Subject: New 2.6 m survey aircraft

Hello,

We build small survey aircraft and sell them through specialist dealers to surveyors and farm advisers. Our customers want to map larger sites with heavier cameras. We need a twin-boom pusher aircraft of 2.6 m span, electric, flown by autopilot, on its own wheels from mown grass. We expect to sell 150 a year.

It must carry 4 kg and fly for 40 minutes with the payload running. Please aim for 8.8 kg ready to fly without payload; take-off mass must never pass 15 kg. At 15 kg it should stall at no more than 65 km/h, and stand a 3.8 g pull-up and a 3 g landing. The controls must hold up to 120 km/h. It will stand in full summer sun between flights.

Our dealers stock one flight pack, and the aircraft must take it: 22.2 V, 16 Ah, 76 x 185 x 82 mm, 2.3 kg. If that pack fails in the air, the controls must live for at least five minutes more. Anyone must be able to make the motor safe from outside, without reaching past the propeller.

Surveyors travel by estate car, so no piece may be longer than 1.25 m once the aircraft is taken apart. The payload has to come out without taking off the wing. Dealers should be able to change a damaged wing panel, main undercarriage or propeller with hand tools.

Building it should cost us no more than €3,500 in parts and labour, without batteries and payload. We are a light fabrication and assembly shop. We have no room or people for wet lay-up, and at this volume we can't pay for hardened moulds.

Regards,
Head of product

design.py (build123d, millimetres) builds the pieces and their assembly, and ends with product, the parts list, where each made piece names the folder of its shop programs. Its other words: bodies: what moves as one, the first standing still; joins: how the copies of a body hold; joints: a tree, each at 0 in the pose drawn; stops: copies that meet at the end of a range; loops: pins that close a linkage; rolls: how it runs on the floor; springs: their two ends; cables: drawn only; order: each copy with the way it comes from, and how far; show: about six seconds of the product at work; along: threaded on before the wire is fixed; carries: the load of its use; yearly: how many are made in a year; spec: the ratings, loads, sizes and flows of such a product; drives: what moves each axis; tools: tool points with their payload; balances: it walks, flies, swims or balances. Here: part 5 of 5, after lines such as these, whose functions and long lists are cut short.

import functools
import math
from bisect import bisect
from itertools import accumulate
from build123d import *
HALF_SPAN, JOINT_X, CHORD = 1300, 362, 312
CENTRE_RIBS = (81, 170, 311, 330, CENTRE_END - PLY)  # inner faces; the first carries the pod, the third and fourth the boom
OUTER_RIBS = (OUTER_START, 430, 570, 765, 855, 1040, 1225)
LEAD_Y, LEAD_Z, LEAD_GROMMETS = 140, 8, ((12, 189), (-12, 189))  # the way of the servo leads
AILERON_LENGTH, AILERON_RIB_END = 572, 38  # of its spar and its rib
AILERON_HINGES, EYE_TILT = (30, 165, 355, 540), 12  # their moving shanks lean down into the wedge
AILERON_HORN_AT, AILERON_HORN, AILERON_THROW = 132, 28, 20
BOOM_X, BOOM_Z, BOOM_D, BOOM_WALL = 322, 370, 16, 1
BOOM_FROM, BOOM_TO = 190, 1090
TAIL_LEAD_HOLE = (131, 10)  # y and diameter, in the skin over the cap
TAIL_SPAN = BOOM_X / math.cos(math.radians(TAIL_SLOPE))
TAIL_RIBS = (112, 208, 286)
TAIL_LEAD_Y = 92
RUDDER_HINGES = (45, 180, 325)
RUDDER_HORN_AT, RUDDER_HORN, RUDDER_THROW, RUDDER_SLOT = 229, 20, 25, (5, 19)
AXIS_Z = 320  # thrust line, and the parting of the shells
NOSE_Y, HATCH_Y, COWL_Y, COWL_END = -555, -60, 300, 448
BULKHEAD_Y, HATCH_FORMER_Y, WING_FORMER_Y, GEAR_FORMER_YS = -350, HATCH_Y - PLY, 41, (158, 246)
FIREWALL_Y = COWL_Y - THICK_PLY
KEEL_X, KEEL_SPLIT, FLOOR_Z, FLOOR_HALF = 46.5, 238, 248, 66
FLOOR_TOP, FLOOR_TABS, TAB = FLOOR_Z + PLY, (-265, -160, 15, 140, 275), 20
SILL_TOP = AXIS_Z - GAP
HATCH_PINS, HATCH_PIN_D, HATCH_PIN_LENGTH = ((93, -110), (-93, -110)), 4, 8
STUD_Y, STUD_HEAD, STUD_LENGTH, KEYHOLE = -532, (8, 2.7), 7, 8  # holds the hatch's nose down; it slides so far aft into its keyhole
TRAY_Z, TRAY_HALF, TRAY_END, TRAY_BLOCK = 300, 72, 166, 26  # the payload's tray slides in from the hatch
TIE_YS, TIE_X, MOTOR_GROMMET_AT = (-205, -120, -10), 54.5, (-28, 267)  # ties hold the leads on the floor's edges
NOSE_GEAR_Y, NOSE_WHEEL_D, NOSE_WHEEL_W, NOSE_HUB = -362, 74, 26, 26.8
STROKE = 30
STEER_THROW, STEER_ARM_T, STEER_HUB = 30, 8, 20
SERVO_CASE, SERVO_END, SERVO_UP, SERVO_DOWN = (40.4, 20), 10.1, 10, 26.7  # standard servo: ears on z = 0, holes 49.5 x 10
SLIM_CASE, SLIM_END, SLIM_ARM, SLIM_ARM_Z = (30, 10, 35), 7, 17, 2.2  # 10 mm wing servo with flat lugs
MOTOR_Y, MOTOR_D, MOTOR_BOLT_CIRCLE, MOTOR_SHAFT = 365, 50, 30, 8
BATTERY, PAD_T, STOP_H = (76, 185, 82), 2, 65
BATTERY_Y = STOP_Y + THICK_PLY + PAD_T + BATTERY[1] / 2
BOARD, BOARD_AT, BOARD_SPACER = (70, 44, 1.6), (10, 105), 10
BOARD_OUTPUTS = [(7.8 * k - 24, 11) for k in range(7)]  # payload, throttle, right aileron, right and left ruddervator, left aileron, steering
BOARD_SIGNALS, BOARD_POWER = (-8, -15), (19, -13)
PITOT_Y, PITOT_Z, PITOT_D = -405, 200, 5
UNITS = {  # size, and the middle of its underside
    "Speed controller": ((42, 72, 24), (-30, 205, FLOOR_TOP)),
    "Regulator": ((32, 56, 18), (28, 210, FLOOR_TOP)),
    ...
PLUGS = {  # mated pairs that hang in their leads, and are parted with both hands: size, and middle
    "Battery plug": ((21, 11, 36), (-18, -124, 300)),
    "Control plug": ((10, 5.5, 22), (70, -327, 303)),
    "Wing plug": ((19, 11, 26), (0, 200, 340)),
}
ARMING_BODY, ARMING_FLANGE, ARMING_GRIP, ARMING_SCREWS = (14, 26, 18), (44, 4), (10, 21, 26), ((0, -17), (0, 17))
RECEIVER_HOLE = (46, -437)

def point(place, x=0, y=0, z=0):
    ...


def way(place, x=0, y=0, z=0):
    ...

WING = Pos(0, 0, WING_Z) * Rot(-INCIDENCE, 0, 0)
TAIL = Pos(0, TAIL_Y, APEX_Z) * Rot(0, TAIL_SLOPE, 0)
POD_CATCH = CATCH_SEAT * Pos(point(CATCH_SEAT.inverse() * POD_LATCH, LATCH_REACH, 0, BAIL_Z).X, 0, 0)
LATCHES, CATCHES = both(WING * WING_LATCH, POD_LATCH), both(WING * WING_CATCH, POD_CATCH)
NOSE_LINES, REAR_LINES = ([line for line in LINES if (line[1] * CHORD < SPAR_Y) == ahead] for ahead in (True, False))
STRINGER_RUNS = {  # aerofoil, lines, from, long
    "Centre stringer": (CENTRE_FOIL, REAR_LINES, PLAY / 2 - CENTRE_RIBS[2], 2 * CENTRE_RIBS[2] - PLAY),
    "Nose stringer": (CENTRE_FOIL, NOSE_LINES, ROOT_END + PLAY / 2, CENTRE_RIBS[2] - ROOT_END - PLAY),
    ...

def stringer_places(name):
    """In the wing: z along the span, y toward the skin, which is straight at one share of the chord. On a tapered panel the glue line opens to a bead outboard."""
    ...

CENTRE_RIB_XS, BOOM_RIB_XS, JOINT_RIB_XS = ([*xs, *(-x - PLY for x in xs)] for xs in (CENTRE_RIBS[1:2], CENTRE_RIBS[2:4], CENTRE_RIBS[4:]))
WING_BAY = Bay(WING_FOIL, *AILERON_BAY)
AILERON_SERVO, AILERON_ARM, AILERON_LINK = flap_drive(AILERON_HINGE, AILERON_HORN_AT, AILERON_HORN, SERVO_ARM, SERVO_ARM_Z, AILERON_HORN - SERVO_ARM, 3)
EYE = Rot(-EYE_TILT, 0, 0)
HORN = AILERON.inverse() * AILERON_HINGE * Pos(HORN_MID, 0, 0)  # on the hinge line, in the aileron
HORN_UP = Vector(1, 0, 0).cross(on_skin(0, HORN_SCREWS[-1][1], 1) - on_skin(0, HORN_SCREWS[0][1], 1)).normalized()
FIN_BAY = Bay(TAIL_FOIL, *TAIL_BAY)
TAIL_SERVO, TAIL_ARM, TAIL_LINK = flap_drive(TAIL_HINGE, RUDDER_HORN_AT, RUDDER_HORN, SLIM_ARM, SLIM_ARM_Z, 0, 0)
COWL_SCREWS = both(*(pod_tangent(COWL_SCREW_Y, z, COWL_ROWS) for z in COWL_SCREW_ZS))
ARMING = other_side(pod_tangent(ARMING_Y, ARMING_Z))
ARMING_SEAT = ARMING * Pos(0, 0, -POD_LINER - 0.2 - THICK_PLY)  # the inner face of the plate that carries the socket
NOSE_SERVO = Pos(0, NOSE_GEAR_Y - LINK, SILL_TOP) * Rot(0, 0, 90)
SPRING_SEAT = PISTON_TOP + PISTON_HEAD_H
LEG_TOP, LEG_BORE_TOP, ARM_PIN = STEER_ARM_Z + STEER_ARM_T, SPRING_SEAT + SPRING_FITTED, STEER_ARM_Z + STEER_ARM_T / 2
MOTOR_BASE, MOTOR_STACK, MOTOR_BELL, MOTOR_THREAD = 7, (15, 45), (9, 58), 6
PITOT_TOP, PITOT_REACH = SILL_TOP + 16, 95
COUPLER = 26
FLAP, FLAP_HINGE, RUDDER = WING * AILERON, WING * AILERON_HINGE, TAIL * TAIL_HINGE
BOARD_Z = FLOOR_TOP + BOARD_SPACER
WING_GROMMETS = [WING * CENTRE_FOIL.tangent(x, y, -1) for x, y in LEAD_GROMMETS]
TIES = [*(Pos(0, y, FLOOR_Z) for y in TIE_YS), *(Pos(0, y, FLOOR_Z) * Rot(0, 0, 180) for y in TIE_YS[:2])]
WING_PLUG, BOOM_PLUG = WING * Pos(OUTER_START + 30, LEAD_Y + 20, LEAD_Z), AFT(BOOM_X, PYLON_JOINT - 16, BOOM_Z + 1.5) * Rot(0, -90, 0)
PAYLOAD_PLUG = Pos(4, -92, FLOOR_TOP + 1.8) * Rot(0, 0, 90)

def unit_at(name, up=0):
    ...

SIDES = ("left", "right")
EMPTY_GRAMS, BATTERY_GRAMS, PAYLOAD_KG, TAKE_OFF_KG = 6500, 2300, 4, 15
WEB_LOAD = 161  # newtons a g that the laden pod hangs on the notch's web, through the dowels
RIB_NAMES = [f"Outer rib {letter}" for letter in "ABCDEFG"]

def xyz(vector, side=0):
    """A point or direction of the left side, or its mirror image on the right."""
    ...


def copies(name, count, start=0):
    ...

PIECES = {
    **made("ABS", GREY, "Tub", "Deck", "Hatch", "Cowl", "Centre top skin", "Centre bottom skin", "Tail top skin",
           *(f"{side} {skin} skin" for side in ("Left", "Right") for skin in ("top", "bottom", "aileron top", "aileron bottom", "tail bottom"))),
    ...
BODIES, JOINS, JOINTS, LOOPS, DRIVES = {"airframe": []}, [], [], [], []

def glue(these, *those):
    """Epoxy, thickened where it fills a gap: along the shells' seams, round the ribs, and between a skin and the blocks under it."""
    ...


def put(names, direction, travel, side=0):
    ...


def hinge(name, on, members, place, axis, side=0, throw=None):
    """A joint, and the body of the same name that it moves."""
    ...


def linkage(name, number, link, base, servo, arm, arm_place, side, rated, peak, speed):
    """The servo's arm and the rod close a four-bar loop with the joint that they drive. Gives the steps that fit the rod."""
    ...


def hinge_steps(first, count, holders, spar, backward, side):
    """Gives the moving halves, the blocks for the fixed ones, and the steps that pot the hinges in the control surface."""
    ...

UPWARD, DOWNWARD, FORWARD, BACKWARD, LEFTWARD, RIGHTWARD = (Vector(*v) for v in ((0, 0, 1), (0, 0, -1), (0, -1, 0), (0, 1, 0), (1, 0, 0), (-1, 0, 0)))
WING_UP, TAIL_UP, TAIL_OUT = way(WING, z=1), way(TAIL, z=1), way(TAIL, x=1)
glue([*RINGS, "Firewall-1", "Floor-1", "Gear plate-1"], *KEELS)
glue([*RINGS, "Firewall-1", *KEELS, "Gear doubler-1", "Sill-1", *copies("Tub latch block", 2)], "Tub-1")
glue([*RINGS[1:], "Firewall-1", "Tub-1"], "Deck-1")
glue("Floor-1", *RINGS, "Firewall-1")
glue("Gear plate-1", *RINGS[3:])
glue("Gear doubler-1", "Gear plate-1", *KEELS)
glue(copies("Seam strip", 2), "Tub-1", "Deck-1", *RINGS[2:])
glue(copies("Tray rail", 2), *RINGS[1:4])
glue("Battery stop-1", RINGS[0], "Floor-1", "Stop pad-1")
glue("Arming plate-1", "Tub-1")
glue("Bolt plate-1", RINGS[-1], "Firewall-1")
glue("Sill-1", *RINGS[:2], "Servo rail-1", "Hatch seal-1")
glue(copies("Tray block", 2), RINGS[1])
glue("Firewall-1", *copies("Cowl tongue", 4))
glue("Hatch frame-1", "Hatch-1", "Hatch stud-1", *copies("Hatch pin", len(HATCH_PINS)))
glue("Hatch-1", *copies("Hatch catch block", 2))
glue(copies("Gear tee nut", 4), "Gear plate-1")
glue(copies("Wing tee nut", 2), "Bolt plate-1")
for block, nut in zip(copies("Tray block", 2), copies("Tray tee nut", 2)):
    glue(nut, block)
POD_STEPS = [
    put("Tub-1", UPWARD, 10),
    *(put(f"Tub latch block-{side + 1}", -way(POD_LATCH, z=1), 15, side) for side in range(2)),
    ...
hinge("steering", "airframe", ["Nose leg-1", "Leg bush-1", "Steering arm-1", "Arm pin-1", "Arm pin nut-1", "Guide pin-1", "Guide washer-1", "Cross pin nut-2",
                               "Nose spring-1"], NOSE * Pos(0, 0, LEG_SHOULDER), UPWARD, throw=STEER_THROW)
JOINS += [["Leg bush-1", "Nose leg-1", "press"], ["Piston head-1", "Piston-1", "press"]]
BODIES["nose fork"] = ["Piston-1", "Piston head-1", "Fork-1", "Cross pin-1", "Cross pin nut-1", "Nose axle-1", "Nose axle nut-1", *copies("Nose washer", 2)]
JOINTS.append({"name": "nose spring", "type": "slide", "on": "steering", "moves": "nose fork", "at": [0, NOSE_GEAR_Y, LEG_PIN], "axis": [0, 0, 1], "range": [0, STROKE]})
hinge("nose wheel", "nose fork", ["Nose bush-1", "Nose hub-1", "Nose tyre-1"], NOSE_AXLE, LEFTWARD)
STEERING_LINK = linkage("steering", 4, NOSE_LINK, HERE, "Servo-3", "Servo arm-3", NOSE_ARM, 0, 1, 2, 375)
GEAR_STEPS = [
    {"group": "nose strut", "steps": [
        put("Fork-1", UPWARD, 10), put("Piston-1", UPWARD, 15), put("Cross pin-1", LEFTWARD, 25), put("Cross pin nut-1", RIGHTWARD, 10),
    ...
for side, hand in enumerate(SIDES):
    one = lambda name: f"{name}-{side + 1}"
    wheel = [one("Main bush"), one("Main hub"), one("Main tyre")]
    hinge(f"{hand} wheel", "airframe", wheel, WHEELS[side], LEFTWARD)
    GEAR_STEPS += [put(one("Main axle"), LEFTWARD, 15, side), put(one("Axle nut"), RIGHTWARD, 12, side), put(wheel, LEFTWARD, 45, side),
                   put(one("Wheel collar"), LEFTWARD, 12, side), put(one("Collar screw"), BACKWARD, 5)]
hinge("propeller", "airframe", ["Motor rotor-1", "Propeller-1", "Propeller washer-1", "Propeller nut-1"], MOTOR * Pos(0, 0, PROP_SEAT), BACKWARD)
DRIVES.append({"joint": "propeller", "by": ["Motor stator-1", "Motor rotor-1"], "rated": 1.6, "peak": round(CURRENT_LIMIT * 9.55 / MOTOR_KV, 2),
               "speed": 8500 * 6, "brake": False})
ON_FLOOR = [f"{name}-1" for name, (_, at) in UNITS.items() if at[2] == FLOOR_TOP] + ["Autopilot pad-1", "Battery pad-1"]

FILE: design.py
ON_SILL = [f"{name}-1" for name, (_, at) in UNITS.items() if at[2] == SILL_TOP]
UNDER_FORMERS = ["Main fuse-1", "Power module-1"]
glue(ON_FLOOR, "Floor-1")
glue([*ON_SILL, "Pitot tube-1"], "Sill-1")
glue("Autopilot-1", "Autopilot pad-1")
JOINS += [["Arming plug-1", "Arming socket-1", "press"],  # held by its sprung contacts, and pulled by hand
          *([strap, held, "tie"] for strap in copies("Battery strap", 2) for held in ("Battery-1", "Floor-1")),
          *(["Control strap-1", held, "tie"] for held in ("Control battery-1", "Sill-1")),
          ["Firewall grommet-1", "Firewall-1", "snap"], *([ring, "Centre bottom skin-1", "snap"] for ring in copies("Wing grommet", 2)),
          *([tie, "Floor-1", "tie"] for tie in copies("Cable tie", len(TIES)))]
ELECTRIC_STEPS = [
    {"group": "motor", "steps": [put(["Motor stator-1", "Motor rotor-1"], BACKWARD, 10), put("Motor mount-1", FORWARD, 10), put(copies("Motor screw", 4), FORWARD, 12)]},
    put("@motor", BACKWARD, 20), put(copies("Mount screw", 4), BACKWARD, 15),
    {"put": UNDER_FORMERS, "path": [[0, 0, 5], [0, 30, 0], [0, 0, 165]]}, put([unit for unit in ON_FLOOR if unit not in UNDER_FORMERS], UPWARD, 170),
    put(ON_SILL, UPWARD, 20), put("Autopilot-1", UPWARD, 170), put("Pitot tube-1", DOWNWARD, 130),
    put("Servo board-1", UPWARD, 170), put(copies("Board screw", 4), UPWARD, 10), {"put": copies("Cable tie", len(TIES)), "in_place": "tied"},
    {"put": ["Control strap-1"], "in_place": "threaded"}, put(["Control plug-1", "Wing plug-1", "Lead coupler-5"], UPWARD, 120),
    put("Deck-1", UPWARD, 120), put("Hatch seal-1", UPWARD, 10)]

# ---- Centre wing
def stringer_steps(name, ribs, skins, side=0):
    """Bonds each to the ribs and to its skin. Gives the steps that press them into their notches."""
    lines = STRINGER_RUNS[name][1]
    names = copies(name, len(lines), side * len(lines))
    for stringer, (face, _) in zip(names, lines):
        glue(stringer, *ribs, skins[face < 0])
    return [put(stringer, way(WING * place, y=1), 10, side) for stringer, place in zip(names, stringer_places(name))]


ROOT_RIBS, CAPS, SKINS = copies("Root rib", 2), copies("Centre cap", 2), ["Centre top skin-1", "Centre bottom skin-1"]
RIBS, BOOM_RIBS, STRIPS = [*copies("Centre rib", 2), *copies("Joint rib", 2)], copies("Boom rib", len(BOOM_RIB_XS)), copies("Centre nose strip", 2)
glue([*ROOT_RIBS, *RIBS, *BOOM_RIBS], "Centre spar-1", "Centre rear spar-1", *CAPS, *SKINS)
for cap, skin in zip(CAPS, SKINS):
    glue(cap, "Centre spar-1", skin)
glue(["Centre rear spar-1", "Notch web-1", "Centre trailing strip-1", *STRIPS], *SKINS)
glue(*SKINS)
glue(["Notch web-1", "Hard point-1"], *ROOT_RIBS)
glue("Hard point-1", "Centre rear spar-1", *SKINS)
glue(copies("Wing dowel", 2), "Notch web-1", "Centre spar-1")
CENTRE_STEPS, PYLON_STEPS = [
    put(["Centre spar-1", "Centre rear spar-1"], WING_UP, 10),
    {"group": "root", "steps": [put("Notch web-1", WING_UP, 10), *(put(rib, LEFTWARD, 12, side) for side, rib in enumerate(ROOT_RIBS))]},
    put("@root", WING_UP, 50), put([*RIBS, *BOOM_RIBS], WING_UP, 50), put(CAPS[0], WING_UP, 10), put(CAPS[1], -WING_UP, 10),
    put(STRIPS, -way(WING, y=1), 15), put("Hard point-1", WING_UP, 50), put(copies("Wing dowel", 2), FORWARD, 70)], []
for side, hand in enumerate(SIDES):
    one = lambda name: f"{name}-{side + 1}"
    ribs, pair, block = [ROOT_RIBS[side], *RIBS[side::2]], BOOM_RIBS[2 * side:][:2], one("Wing latch block")
    glue(one("Joiner sleeve"), *ribs[1:], *pair)
    glue(one("Centre nose strip"), *ribs, *pair)
    glue(one("Sleeve collar"), ribs[1], "Centre spar-1", one("Joiner sleeve"))
    glue(one("Wing seal"), ribs[-1])
    glue(block, pair[1], ribs[-1])
    glue(one("Pylon"), *pair, SKINS[1], one("Boom socket"))
    JOINS.append([one("Pylon insert"), one("Pylon"), "press"])
    CENTRE_STEPS += [put(one("Sleeve collar"), way(WING, y=1), 15), put(one("Joiner sleeve"), LEFTWARD, 200, side), put(block, WING_UP, 15),
                     *stringer_steps("Nose stringer", [*ribs[:2], pair[0]], SKINS, side)]
    washers = copies("Pylon washer", 4, 4 * side)
    PYLON_STEPS += [put(washers[::2], RIGHTWARD, 5, side), put(copies("Pylon bolt", 2, 2 * side), RIGHTWARD, 35, side),
                    put(washers[1::2], LEFTWARD, 9, side), put(copies("Pylon nut", 2, 2 * side), LEFTWARD, 9, side)]
LAYING = list(zip(stringer_steps("Centre stringer", [*ROOT_RIBS, *RIBS[:2], *BOOM_RIBS[::2]], SKINS), REAR_LINES))
LOWER_STEPS, UPPER_STEPS = ([step for step, (face, _) in LAYING if face == side] for side in (-1, 1))  # the upper ones go in after the pylons are bolted
CENTRE_STEPS += [*LOWER_STEPS, put(SKINS[1], -WING_UP, 30), put("Centre trailing strip-1", WING_UP, 15),
                 put(copies("Pylon", 2), DOWNWARD, 25), *PYLON_STEPS, *UPPER_STEPS, put(SKINS[0], WING_UP, 45),
                 put(copies("Pylon insert", 2), DOWNWARD, 8), put(copies("Boom socket", 2), BACKWARD, 160),
                 put(copies("Wing grommet", 2), -WING_UP, 8), *(put(f"Wing seal-{side + 1}", LEFTWARD, 8, side) for side in range(2))]
# The wing's plug is mated above the saddle, on the spare length of the pod's leads, before the wing is laid on
CENTRE_STEPS = [{"group": "centre wing", "steps": CENTRE_STEPS}, {"put": ["@centre wing"], "path": [[0, 15, 0.2], [0, 0, 80]]},
                put(copies("Bolt sleeve", 2), UPWARD, 30), put(copies("Wing bolt", 2), UPWARD, 35)]

# ---- Outer wings and tail panels
PANEL_STEPS, TAIL_STEPS, BOOM_STEPS = [], [], []

for side, hand in enumerate(SIDES):
    one, own = (lambda name: f"{name}-{side + 1}"), (lambda name: f"{hand.title()} {name}-1")
    ribs, caps, skins, block = [one(name) for name in RIB_NAMES], copies("Outer cap", 2, 2 * side), [own("top skin"), own("bottom skin")], one("Wing catch block")
    flap_skins, flap_back = [own("aileron top skin"), own("aileron bottom skin")], way(FLAP, y=1)
    glue(ribs, one("Outer spar"), *caps, *skins)
    for cap, skin in zip(caps, skins):
        glue(cap, one("Outer spar"), skin)
    glue(one("Outer nose strip"), *ribs, *skins)
    glue(one("Outer trailing strip"), *skins)
    glue(one("Outer rear spar"), *ribs[1:], *skins, one("Closing rib"))
    glue(one("Joiner"), *ribs[:3])
    collars = copies("Joiner collar", 2, 2 * side)
    for piece, rib in zip(collars, ribs[::2]):
        glue(piece, rib, one("Outer spar"), one("Joiner"))
    for top, bottom in (skins, flap_skins):
        glue(top, bottom)
    glue(one("Incidence pin"), *ribs[:2], one("Pin nose"))
    glue(one("Aileron servo frame"), *ribs[3:5])
    glue(block, ribs[0])
    wedges, foot_screws = copies("Aileron hinge block", len(AILERON_HINGES), side * len(AILERON_HINGES)), [*copies("Front foot screw", 2, 2 * side), one("Rear foot screw")]
    glue(one("Aileron spar"), one("Aileron rib"), one("Horn block"), *wedges, *flap_skins)
    glue([one("Horn block"), one("Aileron rib")], *flap_skins)
    eyes, blocks, hinging = hinge_steps(side * len(AILERON_HINGES), len(AILERON_HINGES), wedges, one("Outer rear spar"), way(FLAP_HINGE * EYE, y=1), side)
    hinge(f"{hand} aileron", "airframe", [*flap_skins, *map(one, ("Aileron spar", "Aileron rib", "Horn block", "Aileron horn", "Horn nut")), *foot_screws, *wedges, *eyes],
          FLAP_HINGE * Pos(AILERON_LENGTH / 2, 0, 0), way(FLAP_HINGE, x=1), side, AILERON_THROW)
    PANEL_STEPS += [{"group": f"{hand} wing", "steps": [
        put(one("Outer spar"), WING_UP, 10), put(ribs, WING_UP, 50), put(caps[0], WING_UP, 10), put(caps[1], -WING_UP, 10),
        put(one("Outer rear spar"), WING_UP, 30), put(one("Closing rib"), flap_back, 10, side), put(blocks, WING_UP, 20),
        put(one("Outer nose strip"), -way(WING, y=1), 15),
        put(collars, way(WING, y=1), 15), put(one("Joiner"), RIGHTWARD, 220, side),
        put(one("Incidence pin"), RIGHTWARD, 90, side), put(one("Pin nose"), RIGHTWARD, 12, side),
        put(one("Aileron servo frame"), -WING_UP, 15), put(block, WING_UP, 15), put(one("Lead coupler"), WING_UP, 30),
        *stringer_steps("Outer stringer", ribs, skins, side), *stringer_steps("Catch stringer", [block, *ribs[1:]], skins, side),
        *stringer_steps("Bay stringer", ribs[:4], skins, side), *stringer_steps("Tip stringer", ribs[4:], skins, side),
        put(skins[1], -WING_UP, 30), put(one("Outer trailing strip"), WING_UP, 15), put(skins[0], WING_UP, 45),
        {"group": f"{hand} aileron", "steps": [
            put(flap_skins[1], WING_UP, 10), put(one("Aileron spar"), WING_UP, 20), put([one("Aileron rib"), one("Horn block"), *wedges], WING_UP, 20),
            put(flap_skins[0], WING_UP, 20), put(one("Aileron horn"), -WING_UP, 10), put(foot_screws, way(FLAP * HORN, *HORN_UP), 22, side), *hinging]},
        put(f"@{hand} aileron", flap_back, 25, side),
        {"group": f"{hand} aileron servo", "steps": [
            put(own("aileron cover"), WING_UP, 10), put([one("Servo"), one("Servo arm")], way(WING * AILERON_SERVO, y=-1), 40, side),
            put(copies("Servo screw", 4, 4 * side), way(WING * AILERON_SERVO, z=1), 12, side)]},
        put(f"@{hand} aileron servo", -WING_UP, 40), put(copies("Aileron cover screw", 4, 4 * side), -way(WING * WING_BAY.place, z=1), 10, side),
        *linkage(f"{hand} aileron", side, AILERON_LINK, WING, one("Servo"), one("Servo arm"), AILERON_ARM, side, 1.2, 2.4, 305),
        put(one("Horn nut"), way(FLAP_HINGE, x=1), 8, side)]},
        put(f"@{hand} wing", LEFTWARD, 210, side)]

    ribs, skins = copies("Tail rib", len(TAIL_RIBS), side * len(TAIL_RIBS)), [one("Tail top skin"), own("tail bottom skin")]
    ends, tail_nut = [own("apex fitting"), one("Tail pod")], f"Horn nut-{side + 3}"
    glue([*ribs, *ends], one("Tail spar"), one("Tail rear spar"), *skins)
    glue(one("Tail rear spar"), *skins)
    glue(*skins)
    glue(one("Tail servo frame"), *ribs[1:])
    glue(one("Boom"), one("Ferrule"), one("Tail pod"))
    glue(one("Ruddervator horn"), one("Ruddervator"))
    count = len(RUDDER_HINGES)
    eyes, blocks, hinging = hinge_steps(2 * len(AILERON_HINGES) + side * count, count, [one("Ruddervator")] * count, one("Tail rear spar"), BACKWARD, side)
    hinge(f"{hand} ruddervator", "airframe", [one("Ruddervator"), one("Ruddervator horn"), tail_nut, *eyes], RUDDER * Pos(TAIL_SPAN / 2, 0, 0), TAIL_OUT, side, RUDDER_THROW)
    TAIL_STEPS += [{"group": f"{hand} tail", "steps": [
        put(one("Tail spar"), TAIL_UP, 10, side), *(put(rib, TAIL_OUT, 250, side) for rib in ribs),
        put(ends[0], -TAIL_OUT, 25, side), put(ends[1], TAIL_OUT, 25, side), put(one("Tail rear spar"), BACKWARD, 15), put(blocks, TAIL_UP, 15, side),
        put(one("Tail servo frame"), -TAIL_UP, 15, side), put(skins[1], -TAIL_UP, 15, side), put(skins[0], TAIL_UP, 15, side),
        {"group": f"{hand} ruddervator", "steps": [put(one("Ruddervator"), TAIL_UP, 10, side), put(one("Ruddervator horn"), -TAIL_UP, 12, side), *hinging]},
        put(f"@{hand} ruddervator", BACKWARD, 25),
        {"group": f"{hand} tail servo", "steps": [
            put(own("tail cover"), TAIL_UP, 10, side), put([one("Tail servo"), one("Tail servo arm")], TAIL_UP, 30, side),
            put(copies("Tail servo screw", 2, 2 * side), TAIL_UP, 10, side)]},
        put(f"@{hand} tail servo", -TAIL_UP, 25, side), put(copies("Tail cover screw", 4, 4 * side), -way(TAIL * FIN_BAY.place, z=1), 10, side),
        *linkage(f"{hand} ruddervator", 2 + side, TAIL_LINK, TAIL, one("Tail servo"), one("Tail servo arm"), TAIL_ARM, side, 0.65, 1.29, 335),
        put(tail_nut, TAIL_OUT, 8, side)]},
        put(f"@{hand} tail", LEFTWARD, 20, side)]
    BOOM_STEPS += [{"group": f"{hand} boom", "steps": [put(one("Boom"), FORWARD, 10), put(one("Ferrule"), FORWARD, 30)]}, put(f"@{hand} boom", BACKWARD, 210)]
# The booms are pushed home and locked before the tail is bonded on to them: the wing is the jig that clocks their lock holes.
# Each tail lead's plug goes ahead of its boom through the socket, and is mated by hand under the wing while the pylon's cap is off
TAIL_STEPS = [{"group": "tail", "steps": [*TAIL_STEPS, put(copies("Apex bolt", 2), LEFTWARD, 15), put(copies("Apex nut", 2), RIGHTWARD, 8), put("Apex strap-1", DOWNWARD, 15),
                                          *(put(f"Strap screw-{side + 1}", -TAIL_UP, 8, side) for side in range(2))]},
              *BOOM_STEPS, put(copies("Boom lock screw", 2), DOWNWARD, 15), put("@tail", BACKWARD, 80),
              {"put": copies("Lead coupler", 2, 2), "path": [[0, -14, 0], [0, 0, -30]]}, put(copies("Pylon cap", 2), DOWNWARD, 35), put(copies("Cap screw", 2), DOWNWARD, 10)]

# ---- Cowl, propeller, tray, battery, hatch and latches; the arming plug goes in last. The control battery keeps the nose down while the flight battery is out.
LAST_STEPS = [
    put("Cowl-1", BACKWARD, 190), *(put(f"Cowl {name}-{k + 1}", way(screw, z=1), 10) for k, screw in enumerate(COWL_SCREWS) for name in ("washer", "screw")),
    *(put(name, BACKWARD, 35) for name in ("Propeller-1", "Propeller washer-1", "Propeller nut-1")),
    {"put": ["Payload tray-1"], "path": [[0, HATCH_FORMER_Y - 2 - TRAY_END, 0], [0, 0, 40]]}, put(copies("Tray bolt", 2), UPWARD, 12),
    put("Battery-1", UPWARD, 100), {"put": copies("Battery strap", 2), "in_place": "threaded"}, put("Battery plug-1", UPWARD, 60),
    {"group": "hatch", "steps": [
        put("Hatch-1", UPWARD, 10), *(put(f"Hatch catch block-{side + 1}", -way(POD_CATCH, z=1), 15, side) for side in range(2)),
        put("Hatch frame-1", DOWNWARD, 10), put(copies("Hatch pin", len(HATCH_PINS)), DOWNWARD, 12), put("Hatch stud-1", DOWNWARD, 12)]},
    {"put": ["@hatch"], "turn": {"at": [0, NOSE_Y + 8, AXIS_Z], "axis": [1, 0, 0], "angle": 0.6}, "path": [[0, -KEYHOLE, 0], [0, 0, 40]]}]
for k, (latch, catch) in enumerate(zip(LATCHES, CATCHES)):
    parts = [f"Latch {part}-{k + 1}" for part in ("base", "lever", "bail")]
    LAST_STEPS += [put(f"Catch plate-{k + 1}", way(catch, z=1), 10), put(copies("Catch screw", 2, 2 * k), way(catch, z=1), 10),
                   {"put": parts, "path": [xyz(way(latch, x=2.4)), xyz(way(latch, z=15))]}, put(copies("Latch screw", 2, 2 * k), way(latch, z=1), 15)]
LAST_STEPS.append(put("Arming plug-1", way(ARMING, z=1), 20))


def cable(d, finish, first_way, points, last_way, side=0):
    """A lead through the points; between its ends it runs on from each point's neighbour to the next."""
    points = [Vector(p) for p in points]
    ways = [Vector(first_way), *((b - a).normalized() * (c - b).length + (c - b).normalized() * (b - a).length for a, b, c in zip(points, points[1:], points[2:])), Vector(last_way)]
    return {"d": d, "finish": finish, "through": [["airframe", xyz(p, side), xyz(w.normalized(), side)] for p, w in zip(points, ways)]}


def servo_lead(first_way, points, last_way, side=0):
    """Its three cores (minus, plus and pulse), bunched round one way."""
    marks, across, cores = cable(CORE_D, DARK, first_way, points, last_way, side)["through"], Vector(1, 1, 1), ([], [], [])
    for body, at, along in marks:
        across = (across - Vector(along) * across.dot(Vector(along))).normalized()
        for k, core in enumerate(cores):
            core.append([body, xyz(Vector(at) + across.rotate(Axis((0, 0, 0), along), 120 * k) * CORE_D / 3**0.5), along])
    return [{"d": CORE_D, "finish": colour, "through": core} for colour, core in zip((DARK, RED, ORANGE), cores)]


def port(name, face, across=0, up=0.5):
    """A terminal in the front (face -1) or rear (1) of a cased unit."""
    (_, length, high), (x, y, z) = UNITS[name]
    return Vector(x + across, y + face * length / 2, z + up * high)


def on_board(at, up=9):
    return Vector(BOARD_AT[0] + at[0], BOARD_AT[1] + at[1], BOARD_Z + BOARD[2] + up)


def pole(name, *offset):
    """A terminal of a plug that hangs in its leads; the offset is in halves of its size."""
    size, middle = PLUGS[name]
    return Vector(middle) + Vector(*(s * k / 2 for s, k in zip(size, offset)))


def wing_pole(lane, side, end):
    return Vector(xyz(pole("Wing plug", 0.5 + 0.25 * lane, 0, end), side))


def harness(output, lane, side):
    """From a header on the board, under the tray, and in a loop of 160 spare to the wing's plug."""
    foot, end = on_board(BOARD_OUTPUTS[output]), wing_pole(lane, side, -1)
    return [foot, foot + Vector(0, 14, 16), ((foot.X + end.X) / 2, TRAY_END, TRAY_Z - 11), *((end.X, end.Y + y, end.Z + z) for y, z in ((52, -41), (74, -28), (54, -14), (14, -16))), end]


def riser(lane):
    """From the wing's plug up through a grommet, and through the inner ribs of the left side."""
    hole = WING_GROMMETS[0].position + Vector(0, 1.7 * lane, 0)
    return [wing_pole(lane, 0, 1), hole - Vector(0, 0, 8), hole + Vector(0, 0, 4),
            *(point(WING, x, y + 5 * lane, LEAD_Z) for x, y in ((34, LEAD_GROMMETS[0][1] - 4), (CENTRE_RIBS[0], LEAD_Y + 15), (CENTRE_RIBS[1], LEAD_Y + 10)))]


def slack(start, front, back):
    """Loops that lie loose between two ribs, so that a plug can be drawn out to the hand."""
    turns = ((back, -1, LEAD_Z - 1), (front, 1, LEAD_Z + 6), (back, -1, LEAD_Z - 1))
    return [point(WING, start + 30 * k + dx, y + inward * abs(dx), z) for k, (y, inward, z) in enumerate(turns) for dx in (-14, 0, 14)]


def tied(side, lane, count):
    """Down beside the battery, and along one edge of the floor through its ties; lane 0 is the outermost."""
    x = side * (FLOOR_HALF - 1.4 - 2.85 * lane)
    return [(side * (64 - 4 * lane), -318, 290), (x, -275, FLOOR_TOP + 8), *((x, y + dy, FLOOR_TOP + 1.55) for y in TIE_YS[:count] for dy in (-20, -12, 12, 20))]


RED, DARK, ORANGE = "red rubber", "black rubber", "orange rubber"
POWER_D, PHASE_D, FEED_D, CORE_D = 5.5, 4.5, 3, 1.3  # 10, 12, 16 and 22 AWG
LEAD_D, HOSE_D = 2.7, 3  # sheathed data leads of four to six cores; silicone hose
PACK_END = Vector(15, BATTERY_Y + BATTERY[1] / 2, FLOOR_TOP + BATTERY[2] - 12)
ARMING_ENDS = sorted((point(ARMING_SEAT, 0, side * ARMING_BODY[1] / 2, -12) for side in (-1, 1)), key=lambda at: at.Y)
MOTOR_LEADS = Vector(0, MOTOR_Y + MOTOR_BASE / 2, AXIS_Z - MOTOR_D / 2 + 2)
SERVO_LEAD = (SERVO_END, 0, 4 - SERVO_DOWN)

# Drive rail, 22.2 V: flight battery, battery plug, 80 A fuse, power module, arming plug in the plus lead, speed controller, three phases to the motor.
#   Pulling the arming plug, from outside, cuts the motor and nothing else; it closes the circuit last, and has the resistor against sparks.
#   The controller senses the rotor's angle from the windings, and limits their current to 70 A, the motor's steady rating. At full throttle and standing still,
#   the propeller then turns 7,100 rpm and the pack gives 66 A at most, which is under the 80 A fuse, the 90 A plugs and the 100 A controller; unloaded it reaches 8,500 rpm.
# Control feed, 22.2 V 6 A at most: from the power module, ahead of the arming plug, through the 10 A tap fuse to the regulator's main input, with its own minus.
#   Servos, payload and logic so live on the flight battery, whose charge the power module counts.
# Back-up, 11.1 V: control battery, control plug, 15 A fuse, the regulator's second input. Its ideal diode opens only when the flight battery fails or is out,
# Servo rail, 7.4 V 25 A: regulator, servo board, and through a resettable fuse each: the five servos (2.5 A each at most, 11 A together; those in the wing
#   and the tail by way of the wing's plug), the controller's throttle input, and the payload's plug (2 A and a trigger). Each servo reads its own potentiometer.
# Logic rail, 5.2 V 3 A: from the regulator, and again from the power module, to the autopilot, which feeds and reads the receiver, the satellite receiver,
#   the telemetry radio and the airspeed sensor, and sends seven pulse signals to the servo board.
CABLES = [
    *(cable(POWER_D, colour, BACKWARD, [PACK_END + Vector(5 * k, 0, 0), pole("Battery plug", 0, 0, 1) + Vector(20, 6 + 5 * k, 30 + 5 * k), pole("Battery plug", -k / 2, 0, 1)], DOWNWARD)
      for k, colour in ((1, RED), (-1, DARK))),
    cable(POWER_D, RED, DOWNWARD, [pole("Battery plug", -0.5, 0, -1), (-32, -102, FLOOR_TOP + 9), port("Main fuse", -1, 0, 0.35)], BACKWARD),
    cable(POWER_D, RED, BACKWARD, [port("Main fuse", 1, -6, 0.35), port("Power module", -1, -6)], BACKWARD),
    cable(POWER_D, RED, BACKWARD, [port("Power module", 1, -9, 0.7), ARMING_ENDS[0]], BACKWARD),
    cable(POWER_D, RED, BACKWARD, [ARMING_ENDS[1], port("Speed controller", -1, -14, 0.4)], BACKWARD),
    cable(POWER_D, DARK, DOWNWARD, [pole("Battery plug", 0.5, 0, -1), (-17, -102, FLOOR_TOP + 8), *(port("Main fuse", face, 17, 0.35) for face in (-1, 1)),
                                    port("Power module", -1, 8)], BACKWARD),
    cable(POWER_D, DARK, BACKWARD, [port("Power module", 1, 2), port("Speed controller", -1, -6, 0.3)], BACKWARD),
    *(cable(PHASE_D, DARK, BACKWARD, [port("Speed controller", 1, 2 * x), *((MOTOR_GROMMET_AT[0] + x, y, MOTOR_GROMMET_AT[1]) for y in (FIREWALL_Y - 8, COWL_Y + 6)),
                                      (x - 6, MOTOR_LEADS.Y - 22, MOTOR_LEADS.Z - 27), MOTOR_LEADS + Vector(x, 0, 0)], UPWARD) for x in (-4.7, 0, 4.7)),
    *(cable(FEED_D, colour, BACKWARD, [port("Control battery", 1, 11 + 2.5 * k), pole("Control plug", k / 2, 0, 1)], DOWNWARD) for k, colour in ((-1, RED), (1, DARK))),
    cable(FEED_D, RED, DOWNWARD, [pole("Control plug", -0.5, 0, -1), (60, -316, 264), port("Feed fuse", -1)], BACKWARD),
    cable(FEED_D, RED, BACKWARD, [port("Feed fuse", 1), *tied(1, 3, 3)[2:], (55, 140, FLOOR_TOP + 2), port("Regulator", -1, 8, 0.3)], BACKWARD),
    cable(FEED_D, DARK, DOWNWARD, [pole("Control plug", 0.5, 0, -1), (68, -312, 264), *tied(1, 2, 3)[1:], (58.5, 142, FLOOR_TOP + 2),
                                   port("Regulator", -1, 12, 0.3)], BACKWARD),
    cable(FEED_D, RED, BACKWARD, [port("Power module", 1, -10, 0.2), port("Tap fuse", -1, 0, 0.3)], BACKWARD),
    cable(FEED_D, RED, BACKWARD, [port("Tap fuse", 1, 0, 0.3), *((x, 142, FLOOR_TOP + 2) for x in (-42, -2)), port("Regulator", -1, -12, 0.3)], BACKWARD),
    cable(FEED_D, DARK, BACKWARD, [port("Power module", 1, -3, 0.2), *((x, y, FLOOR_TOP + 2) for x, y in ((-46, 86), (-46, 104), (-45, 122), (-32, 137), (2, 137))),
                                   port("Regulator", -1, -8, 0.3)], BACKWARD),
    *(cable(FEED_D, colour, FORWARD, [port("Regulator", -1, 3 + x, 0.6), (46 + x, 145, FLOOR_TOP + 20), (49 + x, 112, FLOOR_TOP + 34), on_board(BOARD_POWER, 25) + Vector(x + 7, 2, 0),
                                      on_board(BOARD_POWER) + Vector(x, 0, 0)], DOWNWARD) for x, colour in ((-2.5, DARK), (2.5, RED))),
    *(cable(LEAD_D, DARK, FORWARD, [port("Regulator", -1, 4 * k - 3, 0.3), *((47 + 3.5 * k, y, FLOOR_TOP + 4) for y in (134, 70)), port("Autopilot", 1, 14 + 5 * k)], FORWARD)
      for k in range(2)),  # the logic's supply, and the sense lead
    cable(LEAD_D, DARK, BACKWARD, [port("Power module", 1, 10, 0.8), (-23, 77, FLOOR_TOP + 12), (-4, 58, FLOOR_TOP + 11), port("Autopilot", 1, -16)], FORWARD),
    cable(FEED_D, DARK, BACKWARD, [port("Autopilot", 1, -8), on_board(BOARD_SIGNALS, 22) + Vector(0, -16, 0), on_board(BOARD_SIGNALS)], DOWNWARD),
    *servo_lead(UPWARD, [on_board(BOARD_OUTPUTS[0]), on_board(BOARD_OUTPUTS[0], 22) + Vector(0, -14, 0), (-14, 56, FLOOR_TOP + 24), (-9, 10, FLOOR_TOP + 3),
                         (-8, -52, FLOOR_TOP + 2), point(PAYLOAD_PLUG, COUPLER / 2)], FORWARD),
    *servo_lead(UPWARD, [on_board(BOARD_OUTPUTS[1]), on_board(BOARD_OUTPUTS[1], 20) + Vector(-4, 14, 0), port("Speed controller", -1, 14, 0.6)], BACKWARD),
    cable(LEAD_D, DARK, BACKWARD, [port("Telemetry radio", 1), port("Autopilot", -1, 4)], BACKWARD),
    cable(LEAD_D, DARK, BACKWARD, [port("Receiver", 1, 4), (*RECEIVER_HOLE, SILL_TOP - 1.5), (50, -410, 294), (55, BULKHEAD_Y, 287), *tied(1, 1, 2)[1:],
                                   (54, -76, FLOOR_TOP + 10), port("Autopilot", -1, 14)], BACKWARD),
    cable(LEAD_D, DARK, BACKWARD, [port("Airspeed sensor", 1), (-58, -335, SILL_TOP + 5), *tied(-1, 0, 2), (-62, -78, 270), (-40, -66, 275), (-4, -66, 268),
                                   port("Autopilot", -1, -16)], BACKWARD),
    cable(LEAD_D, DARK, BACKWARD, [port("Satellite receiver", 1), (-18, -477, SILL_TOP + 7), (-42, -455, SILL_TOP - 1), (-52, -410, 288), (-52, BULKHEAD_Y, 283),
                                   *tied(-1, 1, 2)[1:], (-58, -82, 270), (-40, -70, 275), (0, -70, 268), port("Autopilot", -1, -10)], BACKWARD),
    cable(HOSE_D, "clear", UPWARD, [(0, PITOT_Y, PITOT_TOP), (-14, PITOT_Y - 8, PITOT_TOP + 14), (-48, PITOT_Y - 32, PITOT_TOP), port("Airspeed sensor", -1, -3)], BACKWARD),
    cable(HOSE_D, "clear", RIGHTWARD, [(-PITOT_D / 2, PITOT_Y, SILL_TOP + 6), unit_at("Airspeed sensor", 6).position + Vector(9, 0, 0)], RIGHTWARD),
    *servo_lead(BACKWARD, [point(NOSE_SERVO, *SERVO_LEAD), (26, -402, 290), (58, BULKHEAD_Y, 279), *tied(1, 0, 3)[1:], (64, 80, FLOOR_TOP + 12),
                           on_board(BOARD_OUTPUTS[6], 20) + Vector(12, 4, 0), on_board(BOARD_OUTPUTS[6])], DOWNWARD)]
for side in range(2):
    span, plug, boom_plug = way(WING, x=1), lambda x: point(WING_PLUG, x), lambda x: point(BOOM_PLUG, x)
    lead_y, hole_y = WING_PLUG.position.Y, TAIL_LEAD_HOLE[0]
    CABLES += [
        *servo_lead(UPWARD, harness((5, 2)[side], 1, side), UPWARD), *servo_lead(UPWARD, harness((4, 3)[side], -1, side), UPWARD),
        *servo_lead(UPWARD, [*riser(1), *(point(WING, x, LEAD_Y + 4, LEAD_Z + 2) for x in (CENTRE_RIBS[2] - 4, CENTRE_RIBS[3] + 6)), plug(-COUPLER / 2)], span, side),
        *servo_lead(span, [plug(COUPLER / 2), point(WING, OUTER_RIBS[1], lead_y, LEAD_Z), *slack(OUTER_RIBS[1] + 38, 130, 222),
                           *(point(WING, x, 182, LEAD_Z - 1) for x in OUTER_RIBS[2:4]), point(WING * AILERON_SERVO, SERVO_END + 19, 0, -10),
                           point(WING * AILERON_SERVO, *SERVO_LEAD)], way(WING * AILERON_SERVO, x=-1), side),
        *servo_lead(UPWARD, [*riser(-1), *slack(CENTRE_RIBS[1] + 38, 132, 176), *(point(WING, CENTRE_RIBS[2] + x, LEAD_Y - 3, LEAD_Z - 1) for x in (-14, 1)),
                             *(point(WING, BOOM_X, hole_y, z) for z in (-4, -14)), boom_plug(-COUPLER / 2 - 10) + Vector(0, 0, 5), boom_plug(-COUPLER / 2)], BACKWARD, side),
        *servo_lead(BACKWARD, [boom_plug(COUPLER / 2), *((BOOM_X, y, BOOM_Z) for y in (BOOM_FROM, BOOM_TO - 40)), point(TAIL, TAIL_SPAN, TAIL_LEAD_Y - 16), point(TAIL, TAIL_SPAN - 14, TAIL_LEAD_Y),
                               point(TAIL, TAIL_RIBS[2], TAIL_LEAD_Y, 1), point(TAIL, TAIL_RIBS[2] - 14, TAIL_LEAD_Y - 2, 1.5),
                               point(TAIL * TAIL_SERVO, SLIM_END, 0, 5 - SLIM_CASE[2])], FORWARD, side)]

product = {
    "name": "Skyeye 2600 twin-boom UAV",
    "yearly": 150,
    "pieces": PIECES,
    "bodies": BODIES,
    "joins": JOINS,
    "joints": JOINTS,
    "loops": LOOPS,
    "stops": [{"joint": "nose spring", "at": 0, "between": ["Piston-1", "Guide pin-1"]}, {"joint": "nose spring", "at": STROKE, "between": ["Fork-1", "Nose leg-1"]}],
    "springs": [{"copy": "Nose spring-1", "from": ["nose fork", [0, NOSE_GEAR_Y, SPRING_SEAT]], "to": ["steering", [0, NOSE_GEAR_Y, LEG_BORE_TOP]]}],
    "drives": DRIVES,
    "tools": [{"on": "Payload tray-1", "at": [0, 60, TRAY_Z + 40], "payload_kg": PAYLOAD_KG}],
    "balances": True,
    "rolls": {"along": [0, -1, 0], "wheels": [["nose wheel", "Nose tyre-1"], ["left wheel", "Main tyre-1"], ["right wheel", "Main tyre-2"]]},
    "cables": CABLES,
    "order": [*POD_STEPS, *GEAR_STEPS, *ELECTRIC_STEPS, *CENTRE_STEPS, *TAIL_STEPS, *PANEL_STEPS, *LAST_STEPS],
    "show": [
        {"move": {"left aileron": AILERON_THROW, "right aileron": AILERON_THROW}, "seconds": 0.6},
        {"move": {"left aileron": -AILERON_THROW, "right aileron": -AILERON_THROW}, "seconds": 0.8},
        {"move": {"left aileron": 0, "right aileron": 0, "left ruddervator": RUDDER_THROW, "right ruddervator": RUDDER_THROW, "steering": STEER_THROW}, "seconds": 0.8},
        {"move": {"left ruddervator": -RUDDER_THROW, "right ruddervator": -RUDDER_THROW, "steering": -STEER_THROW}, "seconds": 0.8},
        {"move": {"left ruddervator": 0, "right ruddervator": 0, "steering": 0, "propeller": 540}, "seconds": 0.8},
        {"move": {"propeller": 3600, "roll": 900, "left ruddervator": RUDDER_THROW, "right ruddervator": -RUDDER_THROW}, "seconds": 2.4, "steady": True}],
    "carries": [{"on": ["Payload tray-1"], "newtons": round(3 * 9.81 * PAYLOAD_KG)},  # the payload in a landing at 3 g
                {"on": copies("Outer spar", 2), "newtons": round(1.5 * 9.81 * TAKE_OFF_KG * 0.7)}],  # the outer panels' share at -1.5 g
    "spec": {
        "size": [2 * HALF_SPAN, None, None], "grams": EMPTY_GRAMS + BATTERY_GRAMS, "volts": 22.2,
        "loads": [{"on": "Gear plate-1", "newtons": round(3 * 9.81 * TAKE_OFF_KG), "way": [0, 0, -1]},  # a landing at 3 g
                  {"on": "Notch web-1", "newtons": round(3.8 * WEB_LOAD), "way": [0, 0, -1]}],  # a pull-up at 3.8 g
        "flows": [{"of": "air", "bar": 0.01, "in": [0, PITOT_Y - PITOT_REACH + 2, PITOT_Z], "out": [0, PITOT_Y, PITOT_TOP - 2], "bore": 1.5}]},
}
